We need a vacuum gauge head for the people who build small coating plants and vacuum furnaces. They want one that works by a cold discharge, so there is no filament to burn out, and it must be passive: no electronics in the head, because it sits close to the process and the controller is elsewhere. It should read from 5e-3 down to 1e-9 mbar. Count on 2,000 a year, and aim for about 150 euros each, parts and assembly together.

It goes on a DN 40 ISO-KF port (ISO 2861), any way up. The clamp needs the space outside 41 mm diameter kept free up to 15 mm from the sealing face. Ports are crowded, so stay within 60 mm across, 105 mm tall and 420 g. Customers keep their controller and cable: 3.3 kV DC to strike, 1.6 kV running, under 1 mA, with the cable's screen as earth. The plug wants a 9.2 mm bore with a 10 mm catch groove from 6 to 8.5 mm below the mouth. It also wants a 1.5 mm centre pin, straight over its last 6.5 mm apart from a short point, and ending 0.7 mm below the mouth. The plug reaches 9 mm in.

Somebody will vent a plant too hard, so it has to take 6 bar absolute with a safety factor of 2. Somebody will also lean on the cable: allow 150 N sideways at the plug. Surroundings run from 0 to 80 °C. Helium leak must stay below 5e-9 mbar l/s. The inside gets dirty, and customers must be able to clean it on a bench with hand tools, with no part needing more than 50 N to pull out. Nothing inside may spoil a clean vacuum.

---

**What the pressure range and the port demand**

At 1e-9 mbar an electron crosses a small chamber without meeting a gas molecule. The discharge only lives if a magnetic field makes electrons spiral and swing for a long time. I take 80 mT at the anode as the floor. The head must therefore hold a chamber, magnets and a flux return within 60 mm, above a clamp that takes the first 15 mm.

The other cases are 3.3 kV between live metal and earth, 5 bar of net inside pressure, and 150 N on a plug that stands far above the flange. Everything inside must be metal or ceramic. The anode and cathode must come out through the port.

**A flat chamber, so the magnets can come close**

The anode is a ring, 24 mm across and 6 mm wide, with its axis lying across the head. A magnet stands on each side, and two cathode plates close the ends of the ring.

A round chamber would be simplest to bore, but it must be 28 mm wide to clear the ring. With the same walls, play and outside diameter, the pole gap becomes 32.5 mm and each magnet shrinks to 4.6 mm at its middle. Before leakage, ferrite of 0.38 T then gives 0.38 × 9.2 / (9.2 + 1.05 × 32.5) = 0.08 T, and leakage takes that below the floor.

An oblong chamber of 28 × 14.5 mm with flats 18.4 mm apart outside brings the poles to 19 mm and leaves 11.35 mm at the middle of each magnet. The same sum gives 0.38 × 22.7 / (22.7 + 1.05 × 19) = 0.20 T. With leakage I estimate 130 mT at the ring, still to be measured.

Samarium-cobalt would do it with thinner magnets. Ferrite already fits the 60 mm limit, so the cost aim decides for ferrite. It loses about 0.2 % per kelvin, or 12 % at 80 °C, which the margin covers.

The flux returns through a steel tube, 46 mm outside with a 2 mm wall. Half of one pole's flux is 0.20 T × 24 × 30 / 2. Over a section of 2 × 30 mm that is 1.2 T, and leakage adds some. A 4 mm wall, thickened outwards, would add 71 g and break the mass limit.

**Thin walls against 6 bar**

The body is 304L, turned from bar at both ends, then milled for the chamber and flats. The chamber's 6.25 mm corners suit a stout cutter.

The flat walls are 1.95 mm thick, and 1.35 mm behind a groove under the roof. As a plate held on four sides, 0.31 × 0.5 MPa × 29.2² / 1.35² = 73 MPa. With a yield of at least 170 MPa the factor is 2.3. At 80 °C, with about 150 MPa, it is 2.1, and a wall 0.05 mm too thin makes it 1.9.

**Getting 3.3 kV through the top**

A plastic insulator with O-rings would be cheap, but both give off gas and let helium through. A catalogue feedthrough would need adaptors for the plug and for the anode. I use a brazed one whose single pin serves both.

- The alumina insulator is pressed, fired and ground.
- Its weld collar and end cap are turned from Kovar, which expands nearly as alumina does. A stainless collar would open the 0.05 mm braze gap to about 0.1 mm at 800 °C.
- The pin is 2.4 mm molybdenum rod, turned to 1.5 mm for the plug.

The collar's rim is welded on a 0.5 mm lip of the neck. Between that weld and the braze lie 3 mm of sleeve, 0.5 mm thick, which keeps the weld's strain off the ceramic.

In vacuum the insulator gives 4.7 mm between end cap and collar. In air the pin stands 3.4 mm from the socket, so the mean field across both stays under 1 kV/mm. The end cap's 2.5 mm to the neck sees 1.3 kV/mm, to be proved by a voltage test.

The socket is a separate turned piece welded over the finished vacuum seam, so that the seam can be leak tested first. At its weld face the ring is 12.4 mm outside and 11 mm inside. There, 150 N × 20 mm / 71 mm³ = 42 MPa, if the weld fuses the whole width.

**An anode that clicks on**

Screws would trap gas and could be lost on the bench. Instead the anode's stem is slit into two jaws, 13.5 mm long, that snap over a bead on the pin. They stay spread by about 0.1 mm each in the detent behind it, so contact pressure never drops to zero. A tongue on the pin enters the slit and keeps the ring in the chamber's plane.

I estimate 375 MPa in the jaws as they pass the bead, so the stem is turned from cold-drawn bar with a yield of 500 MPa.

The ring is parted from tube, and a short nickel-chromium wire is welded in it opposite the stem. The ring's edge clears the chamber wall by 1.55 mm and the cathode by about 2.2 mm.

**Striking at low pressure**

With so little gas, the first electrons can be slow to appear. A strip of 0.1 mm stainless foil sits under the stem's foot. Its two pointed ends stand about 1 mm from the cathode, so 3.3 kV gives a mean field of 3.3 kV/mm there, and more at the points.

**A cathode made to be thrown away**

Ions wear the cathode and throw its metal about. A machined liner would cost more to renew than a folded sheet, so it is a U of 0.6 mm titanium, laser cut and bent. Its arms spring against the chamber walls, which also carries the current to earth, and small barbs catch in the groove. Its base is a baffle with three 3.5 mm holes.

A loose alumina disc, 10 mm across, shields the 7 mm insulator from sputtered titanium.

**Magnets that come off in one piece**

The magnets are bought ground to size and bonded in the tube. A PA6 cap snaps over them with three lugs. At this volume a straight-pull mould without slides suits the cost aim, so the lugs are ramped to strip off the core.

A nut clamping only on nylon would loosen as the nylon creeps. The aluminium ring nut therefore has a sleeve that seats on the steel shoulder after bending the cap's deck by 0.2 mm. Ribs under the deck hold the magnets down, and keys beside the body's flats stop the cap turning. A polyester label goes on the cap's side.

**Order of assembly**

1. Braze insulator, collar, end cap and pin in a vacuum furnace.
2. Weld this feedthrough to the body, with a mandrel lining up the tongue; leak test; weld on the socket and test again.
3. Weld strip, stem and wire to the ring.
4. Through the flange, fit the disc, anode and cathode; check the ignition gaps.
5. Bond the magnets in the tube, magnetise, snap on the cap and lower the unit over the neck.
6. Tighten the nut, compare with a reference gauge and apply the label.

**Check against the brief**

- Port and clamp: met. The flange follows ISO 2861; the cap starts at 16.5 mm, and the collar below it is 38 mm across.
- Plug: met. Bore 9.2 mm; groove 10 mm, from 6 to 8.5 mm down; pin 1.5 mm, ending 0.7 mm down. The insulator lies 10.7 mm down, clear of the plug's 9 mm, and the welded socket earths the screen.
- Size and mass: met, at 55 mm across the flange, 51.7 mm across the cap, 94 mm tall and 370 g.
- 6 bar absolute: not shown, as heat and a thin wall can take the groove below factor 2. A shallower groove or a finer sum must secure it before release. The feedthrough sees only 0.5 MPa × 64 mm² = 32 N. The port's clamp and centring ring must be rated for it too.
- Any way up: met. Anode and cathode weigh under 10 g each, against an estimated 10 N or more to pull them out.
- 150 N at the plug: 42 MPa; weld depth to be tested.
- Range, and striking and running on the existing controller: to be tested.
- Leak rate: to be tested on every head.
- Cleaning with hand tools: a hook in the baffle's holes draws the cathode, then pliers the ring; to be tried.
- Pull-out under 50 N: estimated at 13 to 38 N for the anode and 10 to 25 N for the cathode; to be tested.
- 0 to 80 °C: to be tested.
- Clean vacuum: met in materials. Only stainless steel, Kovar, molybdenum, nickel-chromium, titanium, alumina, its metal coat and the braze metal face it; glue, nylon and zinc stay outside.
- Cost: not costed; parts and assembly must be priced against the 150 euros before release. Ferrite magnets, stock tube, folded sheet and the simple mould serve it.

Weak spots still open: the pull-out forces vary widely with friction. The ignition gaps depend on how the cathode seats, so they must be checked after each cleaning; a gauge for customers to do this isn't in the model yet, and must be designed. Damp on the insulator makes the reading too high. The feedthrough is welded in for good, so a cracked insulator scraps the body.

design.py (build123d, millimetres) builds the pieces and their assembly, and ends with product, the parts list, where each made piece names the folder of its shop programs. Its other words: joins: how the copies of a body hold; flexible: thin and springy; order: each copy with the way it comes from, and how far; stands: false if it is held, hung or bolted down; mounted: what a wall, door or bench holds; yearly: how many are made in a year; spec: the ratings, loads, sizes and flows of such a product.

FILE: design.py
"""Passive cold cathode (Penning) gauge head on a DN 40 ISO-KF flange. The magnetic field runs along y."""
from math import atan, cos, degrees, radians, sqrt, tan

from build123d import *


HEIGHT = 94
EDGE, CORNER_R = 0.3, 0.5  # broken edges and small rounds
SLIP, BRAZE_GAP = 0.06, 0.05  # on the diameter

# Flange: ISO 2861, DN 40 KF
FLANGE_D, FLANGE_RIM, FLANGE_TAPER, LAND_D = 55, 3, 15, 40
RECESS_D, RECESS_DEPTH = 41.2, 2.5  # takes the centring ring
LAND_Z = FLANGE_RIM + (FLANGE_D - LAND_D) / 2 * tan(radians(FLANGE_TAPER))

# Body
THROAT_D, LEDGE_D, LEDGE_Z = 30.5, 38, 11.5
MAGNET_Z, BARREL_D, FLATS, SHOULDER_Z = 18.5, 34, 18.4, 51
THREAD_D, PITCH, THREAD_TOP = 18, 1, 64  # ISO metric fine, M18 x 1
RELIEF_D, THREAD_FOOT = 16.5, 54
NECK_D, NECK_Z, COVE_Z, COVE_R = 15.5, 70.7, 72.2, 2
WELD_D, SOCKET_Z = 12.4, 74
CHAMBER_L, CHAMBER_W, CHAMBER_R, ROOF_Z = 28, 14.5, 6.25, 48.5
GROOVE_DEPTH, GROOVE_H = 0.6, 2.5  # under the roof, for the cathode's barbs
BORE_D, BORE_Z, DRILL_POINT, PASSAGE_D = 12, 68.5, 140, 9
WELL_D, REGISTER_H = 10.4, 1  # the neck centres the socket by its well
SEAM_D, BODY_H = 10, 78  # weld lip for the feedthrough

# Socket for the coaxial high-voltage plug
SOCKET_D, SOCKET_BORE, SOCKET_H = 12, 9.2, HEIGHT - SOCKET_Z
LIP_D, LIP_H, LIP_R, MOUTH_R, BAND_H = 12.5, 1, 0.8, 0.6, 0.9
CATCH_D, CATCH_Z, CATCH_W, WELL_H = 10, 11.5, 2.5, 8.5  # the plug's catch groove
TIP_D, POINT_D, POINT_L = 1.5, 0.4, 0.8  # the pin's plug end

# Feedthrough
LAND_BORE, METALLISING = 6, 0.015
COLLAR_D, COLLAR_WALL, COLLAR_H, COLLAR_LAND, PILOT_H = 8.2, 0.5, 8, 4, 0.5  # its height ends under the rim
END_D, END_H, END_FLOOR, NOSE_D, NOSE_H = 7, 5, 3, 3.6, 2
INSULATOR_D, INSULATOR_H, INSULATOR_BORE = 7, 20, 2.5
SHANK_D, SPIGOT_H = LAND_BORE - BRAZE_GAP - 2 * METALLISING, 2.5
PIN_D, PIN_L, PIN_GRIP, TIP_L = 2.4, 47.5, 13, 6.5
DISC_D, DISC_T, DISC_HOLE = 10, 1.5, 2.6

# Anode
RING_D, RING_WALL, RING_W, RING_FLAT = 24, 1, 6, 0.3
STEM_D, STEM_H, FOOT_D, FOOT_H, TENON_HOLE, TENON_L = 3.5, 14.5, 5, 0.7, 2, 0.8
STEM_BORE, STEM_DEPTH, FUNNEL_D, FUNNEL_ANGLE = 2.1, 9.5, 2.8, 60
JAW_L, JAW_LAND, JAW_RELIEF, SLIT_W = 13.5, 1.2, 1.5, 1.5
NEEDLE_D, NEEDLE_L, NEEDLE_HOLE = 1, 8, 1.05
STRIP_T, STRIP_W, STRIP_EYE, STRIP_TIP, STRIP_POINT = 0.1, 2, 4.5, 0.4, 1.4
STRIP_FLAT, STRIP_ANGLE, STRIP_R, IGNITION_GAP = 6.3, 20, 0.5, 1

# The pin's anode end: the jaws snap over a bead and stay spread in its detent; its tongue keys their slit
GUIDE_D, TONGUE_T, TONGUE_L = STEM_BORE - 0.04, SLIT_W - 0.03, 4.2
ENTRY_D, DETENT_D, BEAD_L, LEAD_ANGLE, DETENT_ANGLE = 1.2, 2.25, 0.4, 15, 25

# Cathode
CATHODE_T, CATHODE_H, CATHODE_R, BASE_W = 0.6, 32, 1, 11.6
ARM_W, ARM_H, ARM_R, WAIST_W = RING_D - 2 * RING_WALL, 29, 2, 14
ARM_PRESS, ARM_SPLAY = 0.2, 3  # the tips are drawn into the wall; free, the arms splay by this angle
BARB, BARB_R = 0.6, 1.5
BAFFLE_W, BAFFLE_PLAY, NOTCH_W, NOTCH_Y = 11, 0.1, 1, 3.8
VENT_D, VENT_PITCH, VENTS = 3.5, 10, 3
ARM_IN_CORNER = CHAMBER_R - (CHAMBER_L - ARM_W) / 2
ARM_SEAT = CHAMBER_W / 2 - CHAMBER_R + sqrt(CHAMBER_R**2 - ARM_IN_CORNER**2)
ARM_LEAN = degrees(atan((ARM_SEAT + ARM_PRESS - BASE_W / 2) / CATHODE_H))
STRIP_REACH = ARM_SEAT - CATHODE_T - IGNITION_GAP

# Magnets and yoke
YOKE_D, YOKE_WALL, BOND = 46, 2, 0.15
MAGNET_W, MAGNET_H, MAGNET_R, MAGNET_PLAY = 24, 30, 1, 0.3
POLE_Y, MAGNET_BACK = FLATS / 2 + MAGNET_PLAY, YOKE_D / 2 - YOKE_WALL - BOND

# Cap; its heights count from its lower edge
CAP_Z, CAP_D, CAP_H, CAP_R, DRAFT = 16.5, 51.7, 38, 2, 1
RIM_D, RIM_W, RIM_TOP, DECK_Z = 46, 1, 39, 37.5
BOSS_D, BOSS_TOP = 27, 40.2
CAP_WALL, CAP_BORE, CORE_DRAFT, CAP_HOLE = 2, 46.9, 0.5, 22.5
LUGS, LUG_D, LUG_ARC, LUG_LAND, LUG_LEAD = 3, 44.9, 20, 0.2, 30  # they snap under the yoke
RIBS, RIB_T, RIB_D = 12, 1.1, 39
KEY_W, KEY_H, KEY_SPAN = 5.5, 8, MAGNET_W + 1

# Ring nut
NUT_D, NUT_H, NUT_TURN = 27, 3.5, 56
SPANNER_D, SPANNER_CIRCLE = 2, 22.5
SPANNER_DEPTH = 2
SLEEVE_D, DECK_SPRING = 22, 0.2  # the nut bends the cap's deck so far, then its sleeve seats on the body
NUT_Z = CAP_Z + BOSS_TOP
SLEEVE_L = NUT_Z - DECK_SPRING - SHOULDER_Z

# Label
LABEL_L, LABEL_H, LABEL_T, LABEL_CORNER, LABEL_Z, LABEL_TURN = 40, 14.3, 0.1, 1.5, 34.3, 23
LABEL_R = CAP_D / 2 - (LABEL_Z - CAP_Z) * tan(radians(DRAFT))

# Heights of the inner pieces
RING_Z = 32.5
STEM_Z = RING_Z + RING_D / 2 - RING_FLAT + STRIP_T
DISC_Z = STEM_Z + STEM_H
END_Z = DISC_Z + DISC_T
INSULATOR_Z, COLLAR_Z = END_Z + END_FLOOR, BODY_H - COLLAR_H
SHANK_Z = COLLAR_Z - INSULATOR_Z


def cone(wide_d, narrow_d, angle):
    """Length of the cone between two diameters; the angle is taken from the axis."""
    return (wide_d - narrow_d) / 2 / tan(radians(angle))


# Turned outlines, from below: (radius, height) or (radius, height, corner radius)
BODY_OUTLINE = [(FLANGE_D / 2, FLANGE_RIM, CORNER_R), (LAND_D / 2, LAND_Z), (LEDGE_D / 2, LAND_Z),
                (LEDGE_D / 2, MAGNET_Z, EDGE), (BARREL_D / 2, MAGNET_Z, CORNER_R), (BARREL_D / 2, SHOULDER_Z, CORNER_R),
                (THREAD_D / 2, SHOULDER_Z), (THREAD_D / 2, THREAD_TOP - PITCH), (NECK_D / 2, THREAD_TOP, CORNER_R),
                (NECK_D / 2, NECK_Z), (WELD_D / 2, COVE_Z, COVE_R), (WELD_D / 2, SOCKET_Z),
                ((WELL_D - SLIP) / 2, SOCKET_Z), ((WELL_D - SLIP) / 2, SOCKET_Z + REGISTER_H),
                (SEAM_D / 2, SOCKET_Z + REGISTER_H + EDGE), (SEAM_D / 2, BODY_H)]
SOCKET_OUTLINE = [(WELD_D / 2, 0), (WELD_D / 2, BAND_H), (SOCKET_D / 2, BAND_H + EDGE),
                  (SOCKET_D / 2, SOCKET_H - LIP_H - EDGE), (LIP_D / 2, SOCKET_H - LIP_H), (LIP_D / 2, SOCKET_H, LIP_R)]
STEM_OUTLINE = [(FOOT_D / 2, 0), (FOOT_D / 2, FOOT_H), (STEM_D / 2, FOOT_H, EDGE), (STEM_D / 2, STEM_H)]
COLLAR_OUTLINE = [(COLLAR_D / 2, 0), (COLLAR_D / 2, COLLAR_H - 2 * PILOT_H), ((PASSAGE_D - SLIP) / 2, COLLAR_H - PILOT_H),
                  ((PASSAGE_D - SLIP) / 2, COLLAR_H), (SEAM_D / 2, COLLAR_H), (SEAM_D / 2, COLLAR_H + COLLAR_WALL)]
DETENT_Z = PIN_GRIP - JAW_LAND
BEAD_Z = DETENT_Z - cone(PIN_D, DETENT_D, DETENT_ANGLE) - BEAD_L
ANODE_END = [(ENTRY_D / 2, 0), (GUIDE_D / 2, cone(GUIDE_D, ENTRY_D, LEAD_ANGLE)),
             (GUIDE_D / 2, BEAD_Z - cone(PIN_D, GUIDE_D, LEAD_ANGLE)), (PIN_D / 2, BEAD_Z), (PIN_D / 2, BEAD_Z + BEAD_L),
             (DETENT_D / 2, DETENT_Z), (DETENT_D / 2, PIN_GRIP), (PIN_D / 2, PIN_GRIP + cone(PIN_D, DETENT_D, LEAD_ANGLE))]
PLUG_END = [(PIN_D / 2, PIN_L - TIP_L - cone(PIN_D, TIP_D, LEAD_ANGLE)), (TIP_D / 2, PIN_L - TIP_L),
            (TIP_D / 2, PIN_L - POINT_L), (POINT_D / 2, PIN_L)]

# Edge of a cathode arm, from its waist: (half width, height from its tip)
ARM_EDGE = [(WAIST_W / 2, -ARM_H), (ARM_W / 2, -ARM_H, ARM_R), (ARM_W / 2, -GROOVE_H),
            (ARM_W / 2 + BARB, BARB - GROOVE_H), (ARM_W / 2 + BARB, 0, BARB_R)]

ON_FLOOR = (Align.CENTER, Align.CENTER, Align.MIN)


def half_section(*corners):
    """A face on one side of the z axis; a third number rounds that corner."""
    with BuildSketch(Plane.XZ) as section:
        Polygon(*[corner[:2] for corner in corners], align=None)
        for r, z, radius in (corner for corner in corners if len(corner) == 3):
            fillet(section.vertices().sort_by_distance((r, z, 0))[0], radius)
    return section.sketch


def make_body():
    """Flange, oblong discharge chamber and threaded neck. The magnets stand on the ledge, beside the flats."""
    with BuildPart() as body:
        revolve(half_section(
            (RECESS_D / 2, 0, EDGE), (FLANGE_D / 2, 0, EDGE), *BODY_OUTLINE, (PASSAGE_D / 2, BODY_H),
            (PASSAGE_D / 2, BORE_Z + cone(BORE_D, PASSAGE_D, DRILL_POINT / 2)), (BORE_D / 2, BORE_Z),
            (BORE_D / 2, RECESS_DEPTH), (RECESS_D / 2, RECESS_DEPTH)), Axis.Z)
        throat = half_section(
            (THROAT_D / 2, LAND_Z, CORNER_R), (LEDGE_D / 2, LAND_Z), (LEDGE_D / 2, LEDGE_Z + EDGE),
            (LEDGE_D / 2 - EDGE, LEDGE_Z), (THROAT_D / 2, LEDGE_Z))
        relief = half_section(
            (RELIEF_D / 2, SHOULDER_Z), (BARREL_D / 2, SHOULDER_Z), (BARREL_D / 2, THREAD_FOOT), (RELIEF_D / 2, THREAD_FOOT))
        for groove in (throat, relief):
            revolve(groove, Axis.Z, mode=Mode.SUBTRACT)
        with BuildSketch():
            RectangleRounded(CHAMBER_L, CHAMBER_W, CHAMBER_R)
        extrude(amount=ROOF_Z, mode=Mode.SUBTRACT)
        with BuildSketch(Plane.XY.offset(ROOF_Z)):
            RectangleRounded(CHAMBER_L, CHAMBER_W, CHAMBER_R)
            offset(amount=GROOVE_DEPTH)
        extrude(amount=-GROOVE_H, mode=Mode.SUBTRACT)
        with BuildSketch(Plane.XY.offset(MAGNET_Z)):
            Rectangle(LEDGE_D, LEDGE_D)
            Rectangle(LEDGE_D, FLATS, mode=Mode.SUBTRACT)
        extrude(amount=SHOULDER_Z - MAGNET_Z, mode=Mode.SUBTRACT)
    return body.part


def make_socket():
    """Outer conductor of the connector. Its well stands clear of the feedthrough's seam."""
    bore, well = SOCKET_BORE / 2, WELL_D / 2
    with BuildPart() as socket:
        revolve(half_section(
            *SOCKET_OUTLINE, (bore, SOCKET_H, MOUTH_R), (bore, WELL_H + EDGE),
            (well, WELL_H), (well, EDGE), (well + EDGE, 0)), Axis.Z)
        with Locations((0, 0, CATCH_Z)):
            Cylinder(CATCH_D / 2, CATCH_W, align=ON_FLOOR, mode=Mode.SUBTRACT)
    return socket.part


def make_weld_collar():
    """Its foot is brazed on the insulator and its rim welded on the neck's lip. The thin sleeve between them keeps
    the weld's strain off the ceramic, and hangs free in the neck, so that no gas is trapped."""
    top = COLLAR_H + COLLAR_WALL
    with BuildPart() as collar:
        revolve(half_section((0, 0), *COLLAR_OUTLINE, (0, top)), Axis.Z)
        with Locations((0, 0, top)):
            CounterBoreHole(LAND_BORE / 2, COLLAR_D / 2 - COLLAR_WALL, top - COLLAR_LAND)
    return collar.part


def make_insulator(stock=0):
    """Alumina tube whose shoulder squares the collar and whose bore steadies the pin; stock is what the grinder takes off."""
    with BuildPart() as insulator:
        Cylinder(SHANK_D / 2 + stock, INSULATOR_H, align=ON_FLOOR)
        chamfer(insulator.edges().filter_by(GeomType.CIRCLE), EDGE + stock)
        with Locations((0, 0, SPIGOT_H)):
            Cylinder(INSULATOR_D / 2, SHANK_Z + stock - SPIGOT_H, align=ON_FLOOR)
        with Locations((0, 0, INSULATOR_H)):
            CounterSinkHole(INSULATOR_BORE / 2, INSULATOR_BORE / 2 + EDGE, counter_sink_angle=90)
    return insulator.part


def make_end_cap():
    """Its cup is brazed on the insulator, its nose round the pin."""
    with BuildPart() as end_cap:
        Cylinder(NOSE_D / 2, NOSE_H, align=ON_FLOOR)
        with Locations((0, 0, NOSE_H)):
            Cylinder(END_D / 2, END_H - NOSE_H, align=ON_FLOOR)
        with Locations((0, 0, END_H)):
            CounterBoreHole((PIN_D + BRAZE_GAP) / 2, LAND_BORE / 2, END_H - END_FLOOR)
    return end_cap.part


def make_contact_pin():
    """Takes the plug above and carries the anode below."""
    with BuildPart() as pin:
        revolve(half_section((0, 0), *ANODE_END, *PLUG_END, (0, PIN_L)), Axis.Z)
        with BuildSketch():
            Rectangle(PIN_D, PIN_D)
            Rectangle(PIN_D, TONGUE_T, mode=Mode.SUBTRACT)
        extrude(amount=TONGUE_L, mode=Mode.SUBTRACT)
    return pin.part


def make_shield_disc():
    """Keeps sputtered titanium off the insulator."""
    with BuildPart() as disc:
        Cylinder(DISC_D / 2, DISC_T, align=ON_FLOOR)
        Hole(DISC_HOLE / 2)
    return disc.part


def make_anode_stem():
    """Its tenon is welded in the ring. Its two jaws grip behind the pin's bead; below the bore, the slit takes the tongue."""
    tenon, bore, floor = (TENON_HOLE - SLIP) / 2, STEM_BORE / 2, STEM_H - STEM_DEPTH
    with BuildPart() as stem:
        revolve(half_section(
            (0, -TENON_L), (tenon, -TENON_L), (tenon, 0), *STEM_OUTLINE, (FUNNEL_D / 2, STEM_H),
            (bore, STEM_H - cone(FUNNEL_D, STEM_BORE, FUNNEL_ANGLE / 2)), (bore, floor),
            (0, floor - cone(STEM_BORE, 0, DRILL_POINT / 2))), Axis.Z)
        with Locations((0, 0, STEM_H - JAW_LAND - JAW_RELIEF)):
            Cylinder(PIN_D / 2, JAW_RELIEF, align=ON_FLOOR, mode=Mode.SUBTRACT)
        with Locations((0, 0, STEM_H - JAW_L)):
            Box(FOOT_D, SLIT_W, JAW_L, align=ON_FLOOR, mode=Mode.SUBTRACT)
    return stem.part


def make_anode_ring():
    """The flat on top seats the ignition strip and the stem's foot."""
    with BuildPart() as ring:
        with BuildSketch(Plane.XZ):
            Circle(RING_D / 2)
            Circle(RING_D / 2 - RING_WALL, mode=Mode.SUBTRACT)
            with Locations((0, RING_D / 2)):
                Rectangle(RING_D, 2 * RING_FLAT, mode=Mode.SUBTRACT)
        extrude(amount=RING_W / 2, both=True)
        for side, hole_d in ((1, TENON_HOLE), (-1, NEEDLE_HOLE)):
            with BuildSketch():
                Circle(hole_d / 2)
            extrude(amount=side * RING_D, mode=Mode.SUBTRACT)
    return ring.part


def make_anode_pin():
    with BuildPart() as needle:
        Cylinder(NEEDLE_D / 2, NEEDLE_L, align=ON_FLOOR)
    return needle.part


def make_ignition_strip():
    """Foil whose pointed ends, bent toward the ring's axis, strike the discharge. The stem's tenon centres its eye."""
    knee = STRIP_FLAT / 2
    drop = (STRIP_REACH - knee) * tan(radians(STRIP_ANGLE))
    taper_y = STRIP_REACH - STRIP_POINT * cos(radians(STRIP_ANGLE))
    with BuildPart() as strip:
        with BuildSketch(Plane.YZ):
            with BuildLine():
                FilletPolyline((-STRIP_REACH, -drop), (-knee, 0), (knee, 0), (STRIP_REACH, -drop), radius=STRIP_R + STRIP_T)
                offset(amount=STRIP_T, side=Side.RIGHT)
            make_face()
        extrude(amount=STRIP_EYE, both=True)
        with BuildSketch():
            Polygon((0, 0), (STRIP_EYE / 2, 0), (STRIP_EYE / 2, STRIP_W / 2), (STRIP_W / 2, STRIP_EYE / 2),
                    (STRIP_W / 2, taper_y), (STRIP_TIP / 2, STRIP_REACH), (0, STRIP_REACH), align=None)
            mirror(about=Plane.YZ)
            mirror(about=Plane.XZ)
            Circle(TENON_HOLE / 2, mode=Mode.SUBTRACT)
        extrude(amount=STRIP_REACH, both=True, mode=Mode.INTERSECT)
    return strip.part


def make_cathode():
    """Sprung U, centred below by the ends of its pierced baffle. The arms' tips bear in the chamber's round corners,
    with their barbs in its groove; their backs are vented."""
    root, tip = BASE_W / 2, ARM_SEAT + ARM_PRESS
    with BuildPart() as cathode:
        with BuildSketch(Plane.YZ):
            with BuildLine():
                FilletPolyline((-tip, CATHODE_H), (-root, 0), (root, 0), (tip, CATHODE_H), radius=CATHODE_R + CATHODE_T)
                offset(amount=CATHODE_T, side=Side.LEFT)
            make_face()
        extrude(amount=ARM_W, both=True)
        half_arm = half_section((0, -CATHODE_H), (WAIST_W / 2, -CATHODE_H), *ARM_EDGE, (0, 0))
        extrude(Pos(Z=CATHODE_H) * half_arm, amount=BASE_W, both=True, mode=Mode.INTERSECT)
        mirror(about=Plane.YZ)
        with BuildSketch():
            RectangleRounded(CHAMBER_L, CHAMBER_W, CHAMBER_R)
            offset(amount=-BAFFLE_PLAY)
            Rectangle(CHAMBER_L, BAFFLE_W, mode=Mode.INTERSECT)
            Rectangle(WAIST_W + 2 * NOTCH_W, BAFFLE_W, mode=Mode.SUBTRACT)
            Rectangle(WAIST_W + 2 * NOTCH_W, 2 * NOTCH_Y)
        extrude(amount=CATHODE_T)
        with GridLocations(VENT_PITCH, 0, VENTS, 1):
            Hole(VENT_D / 2)
    return cathode.part


def make_magnet():
    """Ferrite segment, oriented and magnetised along y."""
    with BuildPart() as magnet:
        with BuildSketch() as plan:
            Circle(MAGNET_BACK)
            with Locations((0, POLE_Y)):
                Rectangle(MAGNET_W, YOKE_D, align=(Align.CENTER, Align.MIN), mode=Mode.INTERSECT)
            fillet(plan.vertices(), MAGNET_R)
        extrude(amount=MAGNET_H)
    return magnet.part


def make_yoke():
    """Returns the flux from one magnet to the other."""
    with BuildPart() as yoke:
        Cylinder(YOKE_D / 2, MAGNET_H, align=ON_FLOOR)
        Hole(YOKE_D / 2 - YOKE_WALL)
    return yoke.part


def make_cap():
    """Its ribs press magnets and yoke down; its lugs keep the yoke in it when it is lifted off.
    Four keys flank the magnets and bear on the body's flats, so that it cannot turn under the nut."""
    lean, core_lean = tan(radians(DRAFT)), tan(radians(CORE_DRAFT))
    bore, lug, rim, boss = CAP_BORE / 2, LUG_D / 2, RIM_D / 2, BOSS_D / 2
    yoke_z, ceiling, boss_h = MAGNET_Z - CAP_Z, DECK_Z - CAP_WALL, BOSS_TOP - DECK_Z
    crest_z = yoke_z - (YOKE_D - LUG_D) / 2
    lead_h = crest_z - LUG_LAND
    with BuildPart() as cap:
        revolve(half_section(
            (bore, 0), (CAP_D / 2, 0), (CAP_D / 2 - CAP_H * lean, CAP_H, CAP_R),
            (rim, CAP_H), (rim, RIM_TOP, EDGE), (rim - RIM_W, RIM_TOP, EDGE), (rim - RIM_W, DECK_Z, EDGE),
            (boss + boss_h * lean, DECK_Z, EDGE), (boss, BOSS_TOP, EDGE), (CAP_HOLE / 2, BOSS_TOP),
            (CAP_HOLE / 2 + (BOSS_TOP - ceiling) * lean, ceiling, CAP_WALL), (bore - ceiling * core_lean, ceiling, CORNER_R)), Axis.Z)
        barb = half_section((lug + lead_h * tan(radians(LUG_LEAD)), 0), (bore + EDGE, 0),
                            (bore + EDGE, crest_z + bore + EDGE - lug), (lug, crest_z), (lug, lead_h))
        for index in range(LUGS):
            revolve(barb.rotate(Axis.Z, index * 360 / LUGS), Axis.Z, LUG_ARC)
        with BuildSketch(Plane.XY.offset(yoke_z + MAGNET_H)):
            with PolarLocations(RIB_D / 2, RIBS):
                Rectangle((CAP_BORE - RIB_D) / 2, RIB_T, align=(Align.MIN, Align.CENTER))
        extrude(amount=ceiling + EDGE - yoke_z - MAGNET_H, taper=-DRAFT)
        with BuildSketch(Plane.XY.offset(ceiling - KEY_H)):
            with GridLocations(KEY_SPAN + RIB_T, 2 * POLE_Y + KEY_W, 2, 2):
                Rectangle(RIB_T, KEY_W)
        extrude(amount=KEY_H + EDGE, taper=-DRAFT)
    return cap.part


def make_ring_nut():
    with BuildPart() as nut:
        Cylinder(NUT_D / 2, NUT_H, align=ON_FLOOR)
        chamfer(nut.edges().filter_by(GeomType.CIRCLE), EDGE)
        with Locations((0, 0, -SLEEVE_L)):
            Cylinder(SLEEVE_D / 2, SLEEVE_L, align=ON_FLOOR)
        Hole(THREAD_D / 2)
        with Locations((0, 0, NUT_H)), PolarLocations(SPANNER_CIRCLE / 2, 2):
            Hole(SPANNER_D / 2, SPANNER_DEPTH)
    return nut.part


def make_label():
    """Blank type label, wrapped round the cap. Its origin is the middle of its sticky face."""
    half_wrap = degrees(LABEL_L / LABEL_R) / 2
    cap_axis = Axis((0, LABEL_R, 0), (0, 0, 1))
    with BuildPart() as label:
        with BuildSketch(Plane.YZ, mode=Mode.PRIVATE) as film:
            Rectangle(LABEL_T, LABEL_H, align=(Align.MAX, Align.CENTER))
        revolve(film.sketch.rotate(cap_axis, -half_wrap), cap_axis, 2 * half_wrap)
        fillet(label.edges().sort_by(SortBy.LENGTH)[:4], LABEL_CORNER)
    return label.part


if __name__ == "__main__":
    magnet = make_magnet()
    assembly = Compound(children=[
        Location((0, 0, 0)) * make_body(),  # Body-1
        Location((0, 0, SOCKET_Z)) * make_socket(),  # Socket-1
        Location((0, 0, COLLAR_Z)) * make_weld_collar(),  # Weld collar-1
        Location((0, 0, INSULATOR_Z)) * make_insulator(),  # Insulator-1
        Location((0, 0, END_Z)) * make_end_cap(),  # End cap-1
        Location((0, 0, DISC_Z - PIN_GRIP)) * make_contact_pin(),  # Contact pin-1
        Location((0, 0, DISC_Z)) * make_shield_disc(),  # Shield disc-1
        Location((0, 0, STEM_Z)) * make_anode_stem(),  # Anode stem-1
        Location((0, 0, RING_Z)) * make_anode_ring(),  # Anode ring-1
        Location((0, 0, RING_Z - RING_D / 2)) * make_anode_pin(),  # Anode pin-1
        Location((0, 0, STEM_Z)) * make_ignition_strip(),  # Ignition strip-1
        Location((0, 0, ROOF_Z - CATHODE_H)) * make_cathode(),  # Cathode-1
        *[Location((0, 0, MAGNET_Z), (0, 0, turn)) * magnet for turn in (0, 180)],  # Magnet
        Location((0, 0, MAGNET_Z)) * make_yoke(),  # Yoke-1
        Location((0, 0, CAP_Z)) * make_cap(),  # Cap-1
        Location((0, 0, NUT_Z), (0, 0, NUT_TURN)) * make_ring_nut(),  # Ring nut-1
        Rot(Z=LABEL_TURN) * Location((0, -LABEL_R, LABEL_Z), (-DRAFT, 0, 0)) * make_label(),  # Label-1
    ])

ABOVE, BELOW = [0, 0, 1], [0, 0, -1]
STAINLESS = {"material": "stainless steel 304L", "finish": "stainless steel"}
KOVAR = {"material": "nickel alloy Kovar", "finish": "nickel"}  # the bare alloy, not plated
ALUMINA = {"material": "ceramic Al2O3", "finish": "white ceramic"}

product = {
    "name": "Passive cold cathode gauge head, DN 40 ISO-KF",
    "yearly": 2000,
    "pieces": {
        "Body": {"folder": "body", **STAINLESS, "threads": [
            {"male": True, "d": THREAD_D, "pitch": PITCH, "from": [0, 0, THREAD_FOOT], "to": [0, 0, THREAD_TOP - PITCH]}]},
        "Socket": {"folder": "socket", **STAINLESS},
        "Weld collar": {"folder": "weld_collar", **KOVAR},
        "Insulator": {"folder": "insulator", **ALUMINA},
        "End cap": {"folder": "end_cap", **KOVAR},
        "Contact pin": {"folder": "contact_pin", "material": "molybdenum", "finish": "steel"},  # bare molybdenum
        "Shield disc": {"folder": "shield_disc", **ALUMINA},
        "Anode stem": {"folder": "anode_stem", **STAINLESS, "flexible": True},  # only its jaws spring
        "Anode ring": {"folder": "anode_ring", **STAINLESS},
        "Anode pin": {"folder": "anode_pin", "material": "nichrome", "finish": "steel"},  # bare nickel-chromium
        "Ignition strip": {"folder": "ignition_strip", **STAINLESS},
        "Cathode": {"folder": "cathode", "material": "titanium grade 2", "finish": "titanium", "flexible": True},
        "Magnet": {"bought": f"hard ferrite segment magnet Y30, Br 0.38 T, R{MAGNET_BACK:g} x {MAGNET_W} x {MAGNET_H}, "
                             f"{MAGNET_BACK - POLE_Y:g} thick, oriented through its thickness; face, back and ends ground",
                   "material": "ceramic ferrite magnet", "finish": "dark grey ceramic", "grams": 36},
        "Yoke": {"folder": "yoke", "material": "mild steel S235", "finish": "zinc steel"},
        "Cap": {"folder": "cap", "material": "PA6", "finish": "black plastic"},
        "Ring nut": {"folder": "ring_nut", "material": "aluminium 6061-T6", "finish": "black anodised", "threads": [
            {"male": False, "d": THREAD_D, "pitch": PITCH, "from": [0, 0, -SLEEVE_L], "to": [0, 0, NUT_H]}]},
        "Label": {"folder": "label", "material": "polyester film", "finish": "white plastic", "flexible": True},
    },
    "joins": [
        # Feedthrough: silver-copper-palladium braze in a vacuum furnace. The collar rests on the insulator's shoulder;
        # a fixture sets the pin's height from the end cap, and holds both its ends within 0.1 of the collar's axis
        ["Insulator-1", "End cap-1", "braze"], ["Insulator-1", "Weld collar-1", "braze"], ["Contact pin-1", "End cap-1", "braze"],
        # Neck: laser seams all round, under argon. The vacuum seam goes right through the lip, and is leak tested first
        ["Weld collar-1", "Body-1", "weld"], ["Socket-1", "Body-1", "weld"],
        # Anode: laser spot welds, in a fixture that holds the slit in the ring's plane and the strip across it
        ["Anode stem-1", "Anode ring-1", "weld"], ["Anode pin-1", "Anode ring-1", "weld"], ["Ignition strip-1", "Anode ring-1", "weld"],
        # Anode and cathode click in by their own spring, press with about 4 N a side, and pull out with 10 to 40 N for cleaning
        ["Anode stem-1", "Contact pin-1", "clamp"], ["Cathode-1", "Body-1", "snap"],
        # Epoxy keeps the magnets facing each other when the unit is lifted off
        ["Magnet-1", "Yoke-1", "glue"], ["Magnet-2", "Yoke-1", "glue"],
        ["Cap-1", "Yoke-1", "snap"],  # ramped lugs; in use the nut holds the cap
        ["Label-1", "Cap-1", "glue"],  # self-adhesive
    ],
    "order": [
        {"group": "feedthrough", "steps": [
            {"put": ["End cap-1"]},
            {"put": ["Insulator-1"], "from": ABOVE, "travel": 10},
            {"put": ["Weld collar-1"], "from": ABOVE, "travel": 15},
            {"put": ["Contact pin-1"], "from": ABOVE, "travel": 45}]},
        {"put": ["Body-1"]},
        {"put": ["@feedthrough"], "from": ABOVE, "travel": 35},  # a slotted mandrel in the chamber centres the tongue and lays it along x
        {"put": ["Socket-1"], "from": ABOVE, "travel": 25},
        {"put": ["Shield disc-1"], "from": BELOW, "travel": 65},
        {"group": "anode", "steps": [
            {"put": ["Anode ring-1"]},
            {"put": ["Ignition strip-1"], "from": ABOVE, "travel": 10},
            {"put": ["Anode stem-1"], "from": ABOVE, "travel": 10},
            {"put": ["Anode pin-1"], "from": BELOW, "travel": 15}]},
        {"put": ["@anode"], "from": BELOW, "travel": 65},  # it goes home only with the ring along the chamber
        {"put": ["Cathode-1"], "from": BELOW, "travel": 55},  # its arms are pinched to enter
        {"group": "magnet unit", "steps": [
            {"put": ["Yoke-1"]},
            {"put": ["Magnet-1", "Magnet-2"], "from": ABOVE, "travel": 35},  # bonded flush, on a gauge that sets their gap, then magnetised
            {"put": ["Cap-1"], "from": ABOVE, "travel": 40}]},
        {"put": ["@magnet unit"], "from": ABOVE, "travel": 85},
        {"put": ["Ring nut-1"], "from": ABOVE, "travel": 45},
        {"put": ["Label-1"], "from": [tan(radians(LABEL_TURN)), -1, 0], "travel": 20},
    ],
    "stands": False, "mounted": ["Body-1"],  # in use, a KF clamp holds the flange on the system's port
    "spec": {
        "size": [FLANGE_D, FLANGE_D, HEIGHT], "grams": 370,
        "mates": [["Body-1", "KF40 flange", [0, 0, 0], BELOW], ["Socket-1", "coaxial high-voltage socket", [0, 0, HEIGHT], ABOVE]],
        "vacuum": ["Body-1", "Weld collar-1", "Insulator-1", "End cap-1", "Contact pin-1"],
        "wetted": ["Body-1", "Weld collar-1", "Insulator-1", "End cap-1", "Contact pin-1", "Shield disc-1",
                   "Anode stem-1", "Anode ring-1", "Anode pin-1", "Ignition strip-1", "Cathode-1"],
        # 6 bar is absolute; a current-limited controller gives 3.3 kV DC to strike and 1.6 kV to run
        "mbar": 1e-9, "bar": 6, "range_c": [0, 80], "bake_c": 80, "volts": 3300, "watts": 1,
        "loads": [{"in": "Body-1", "bar": 6}, {"on": "Socket-1", "newtons": 150, "way": [0, 1, 0], "at": [0, 0, HEIGHT]}],
    },
}
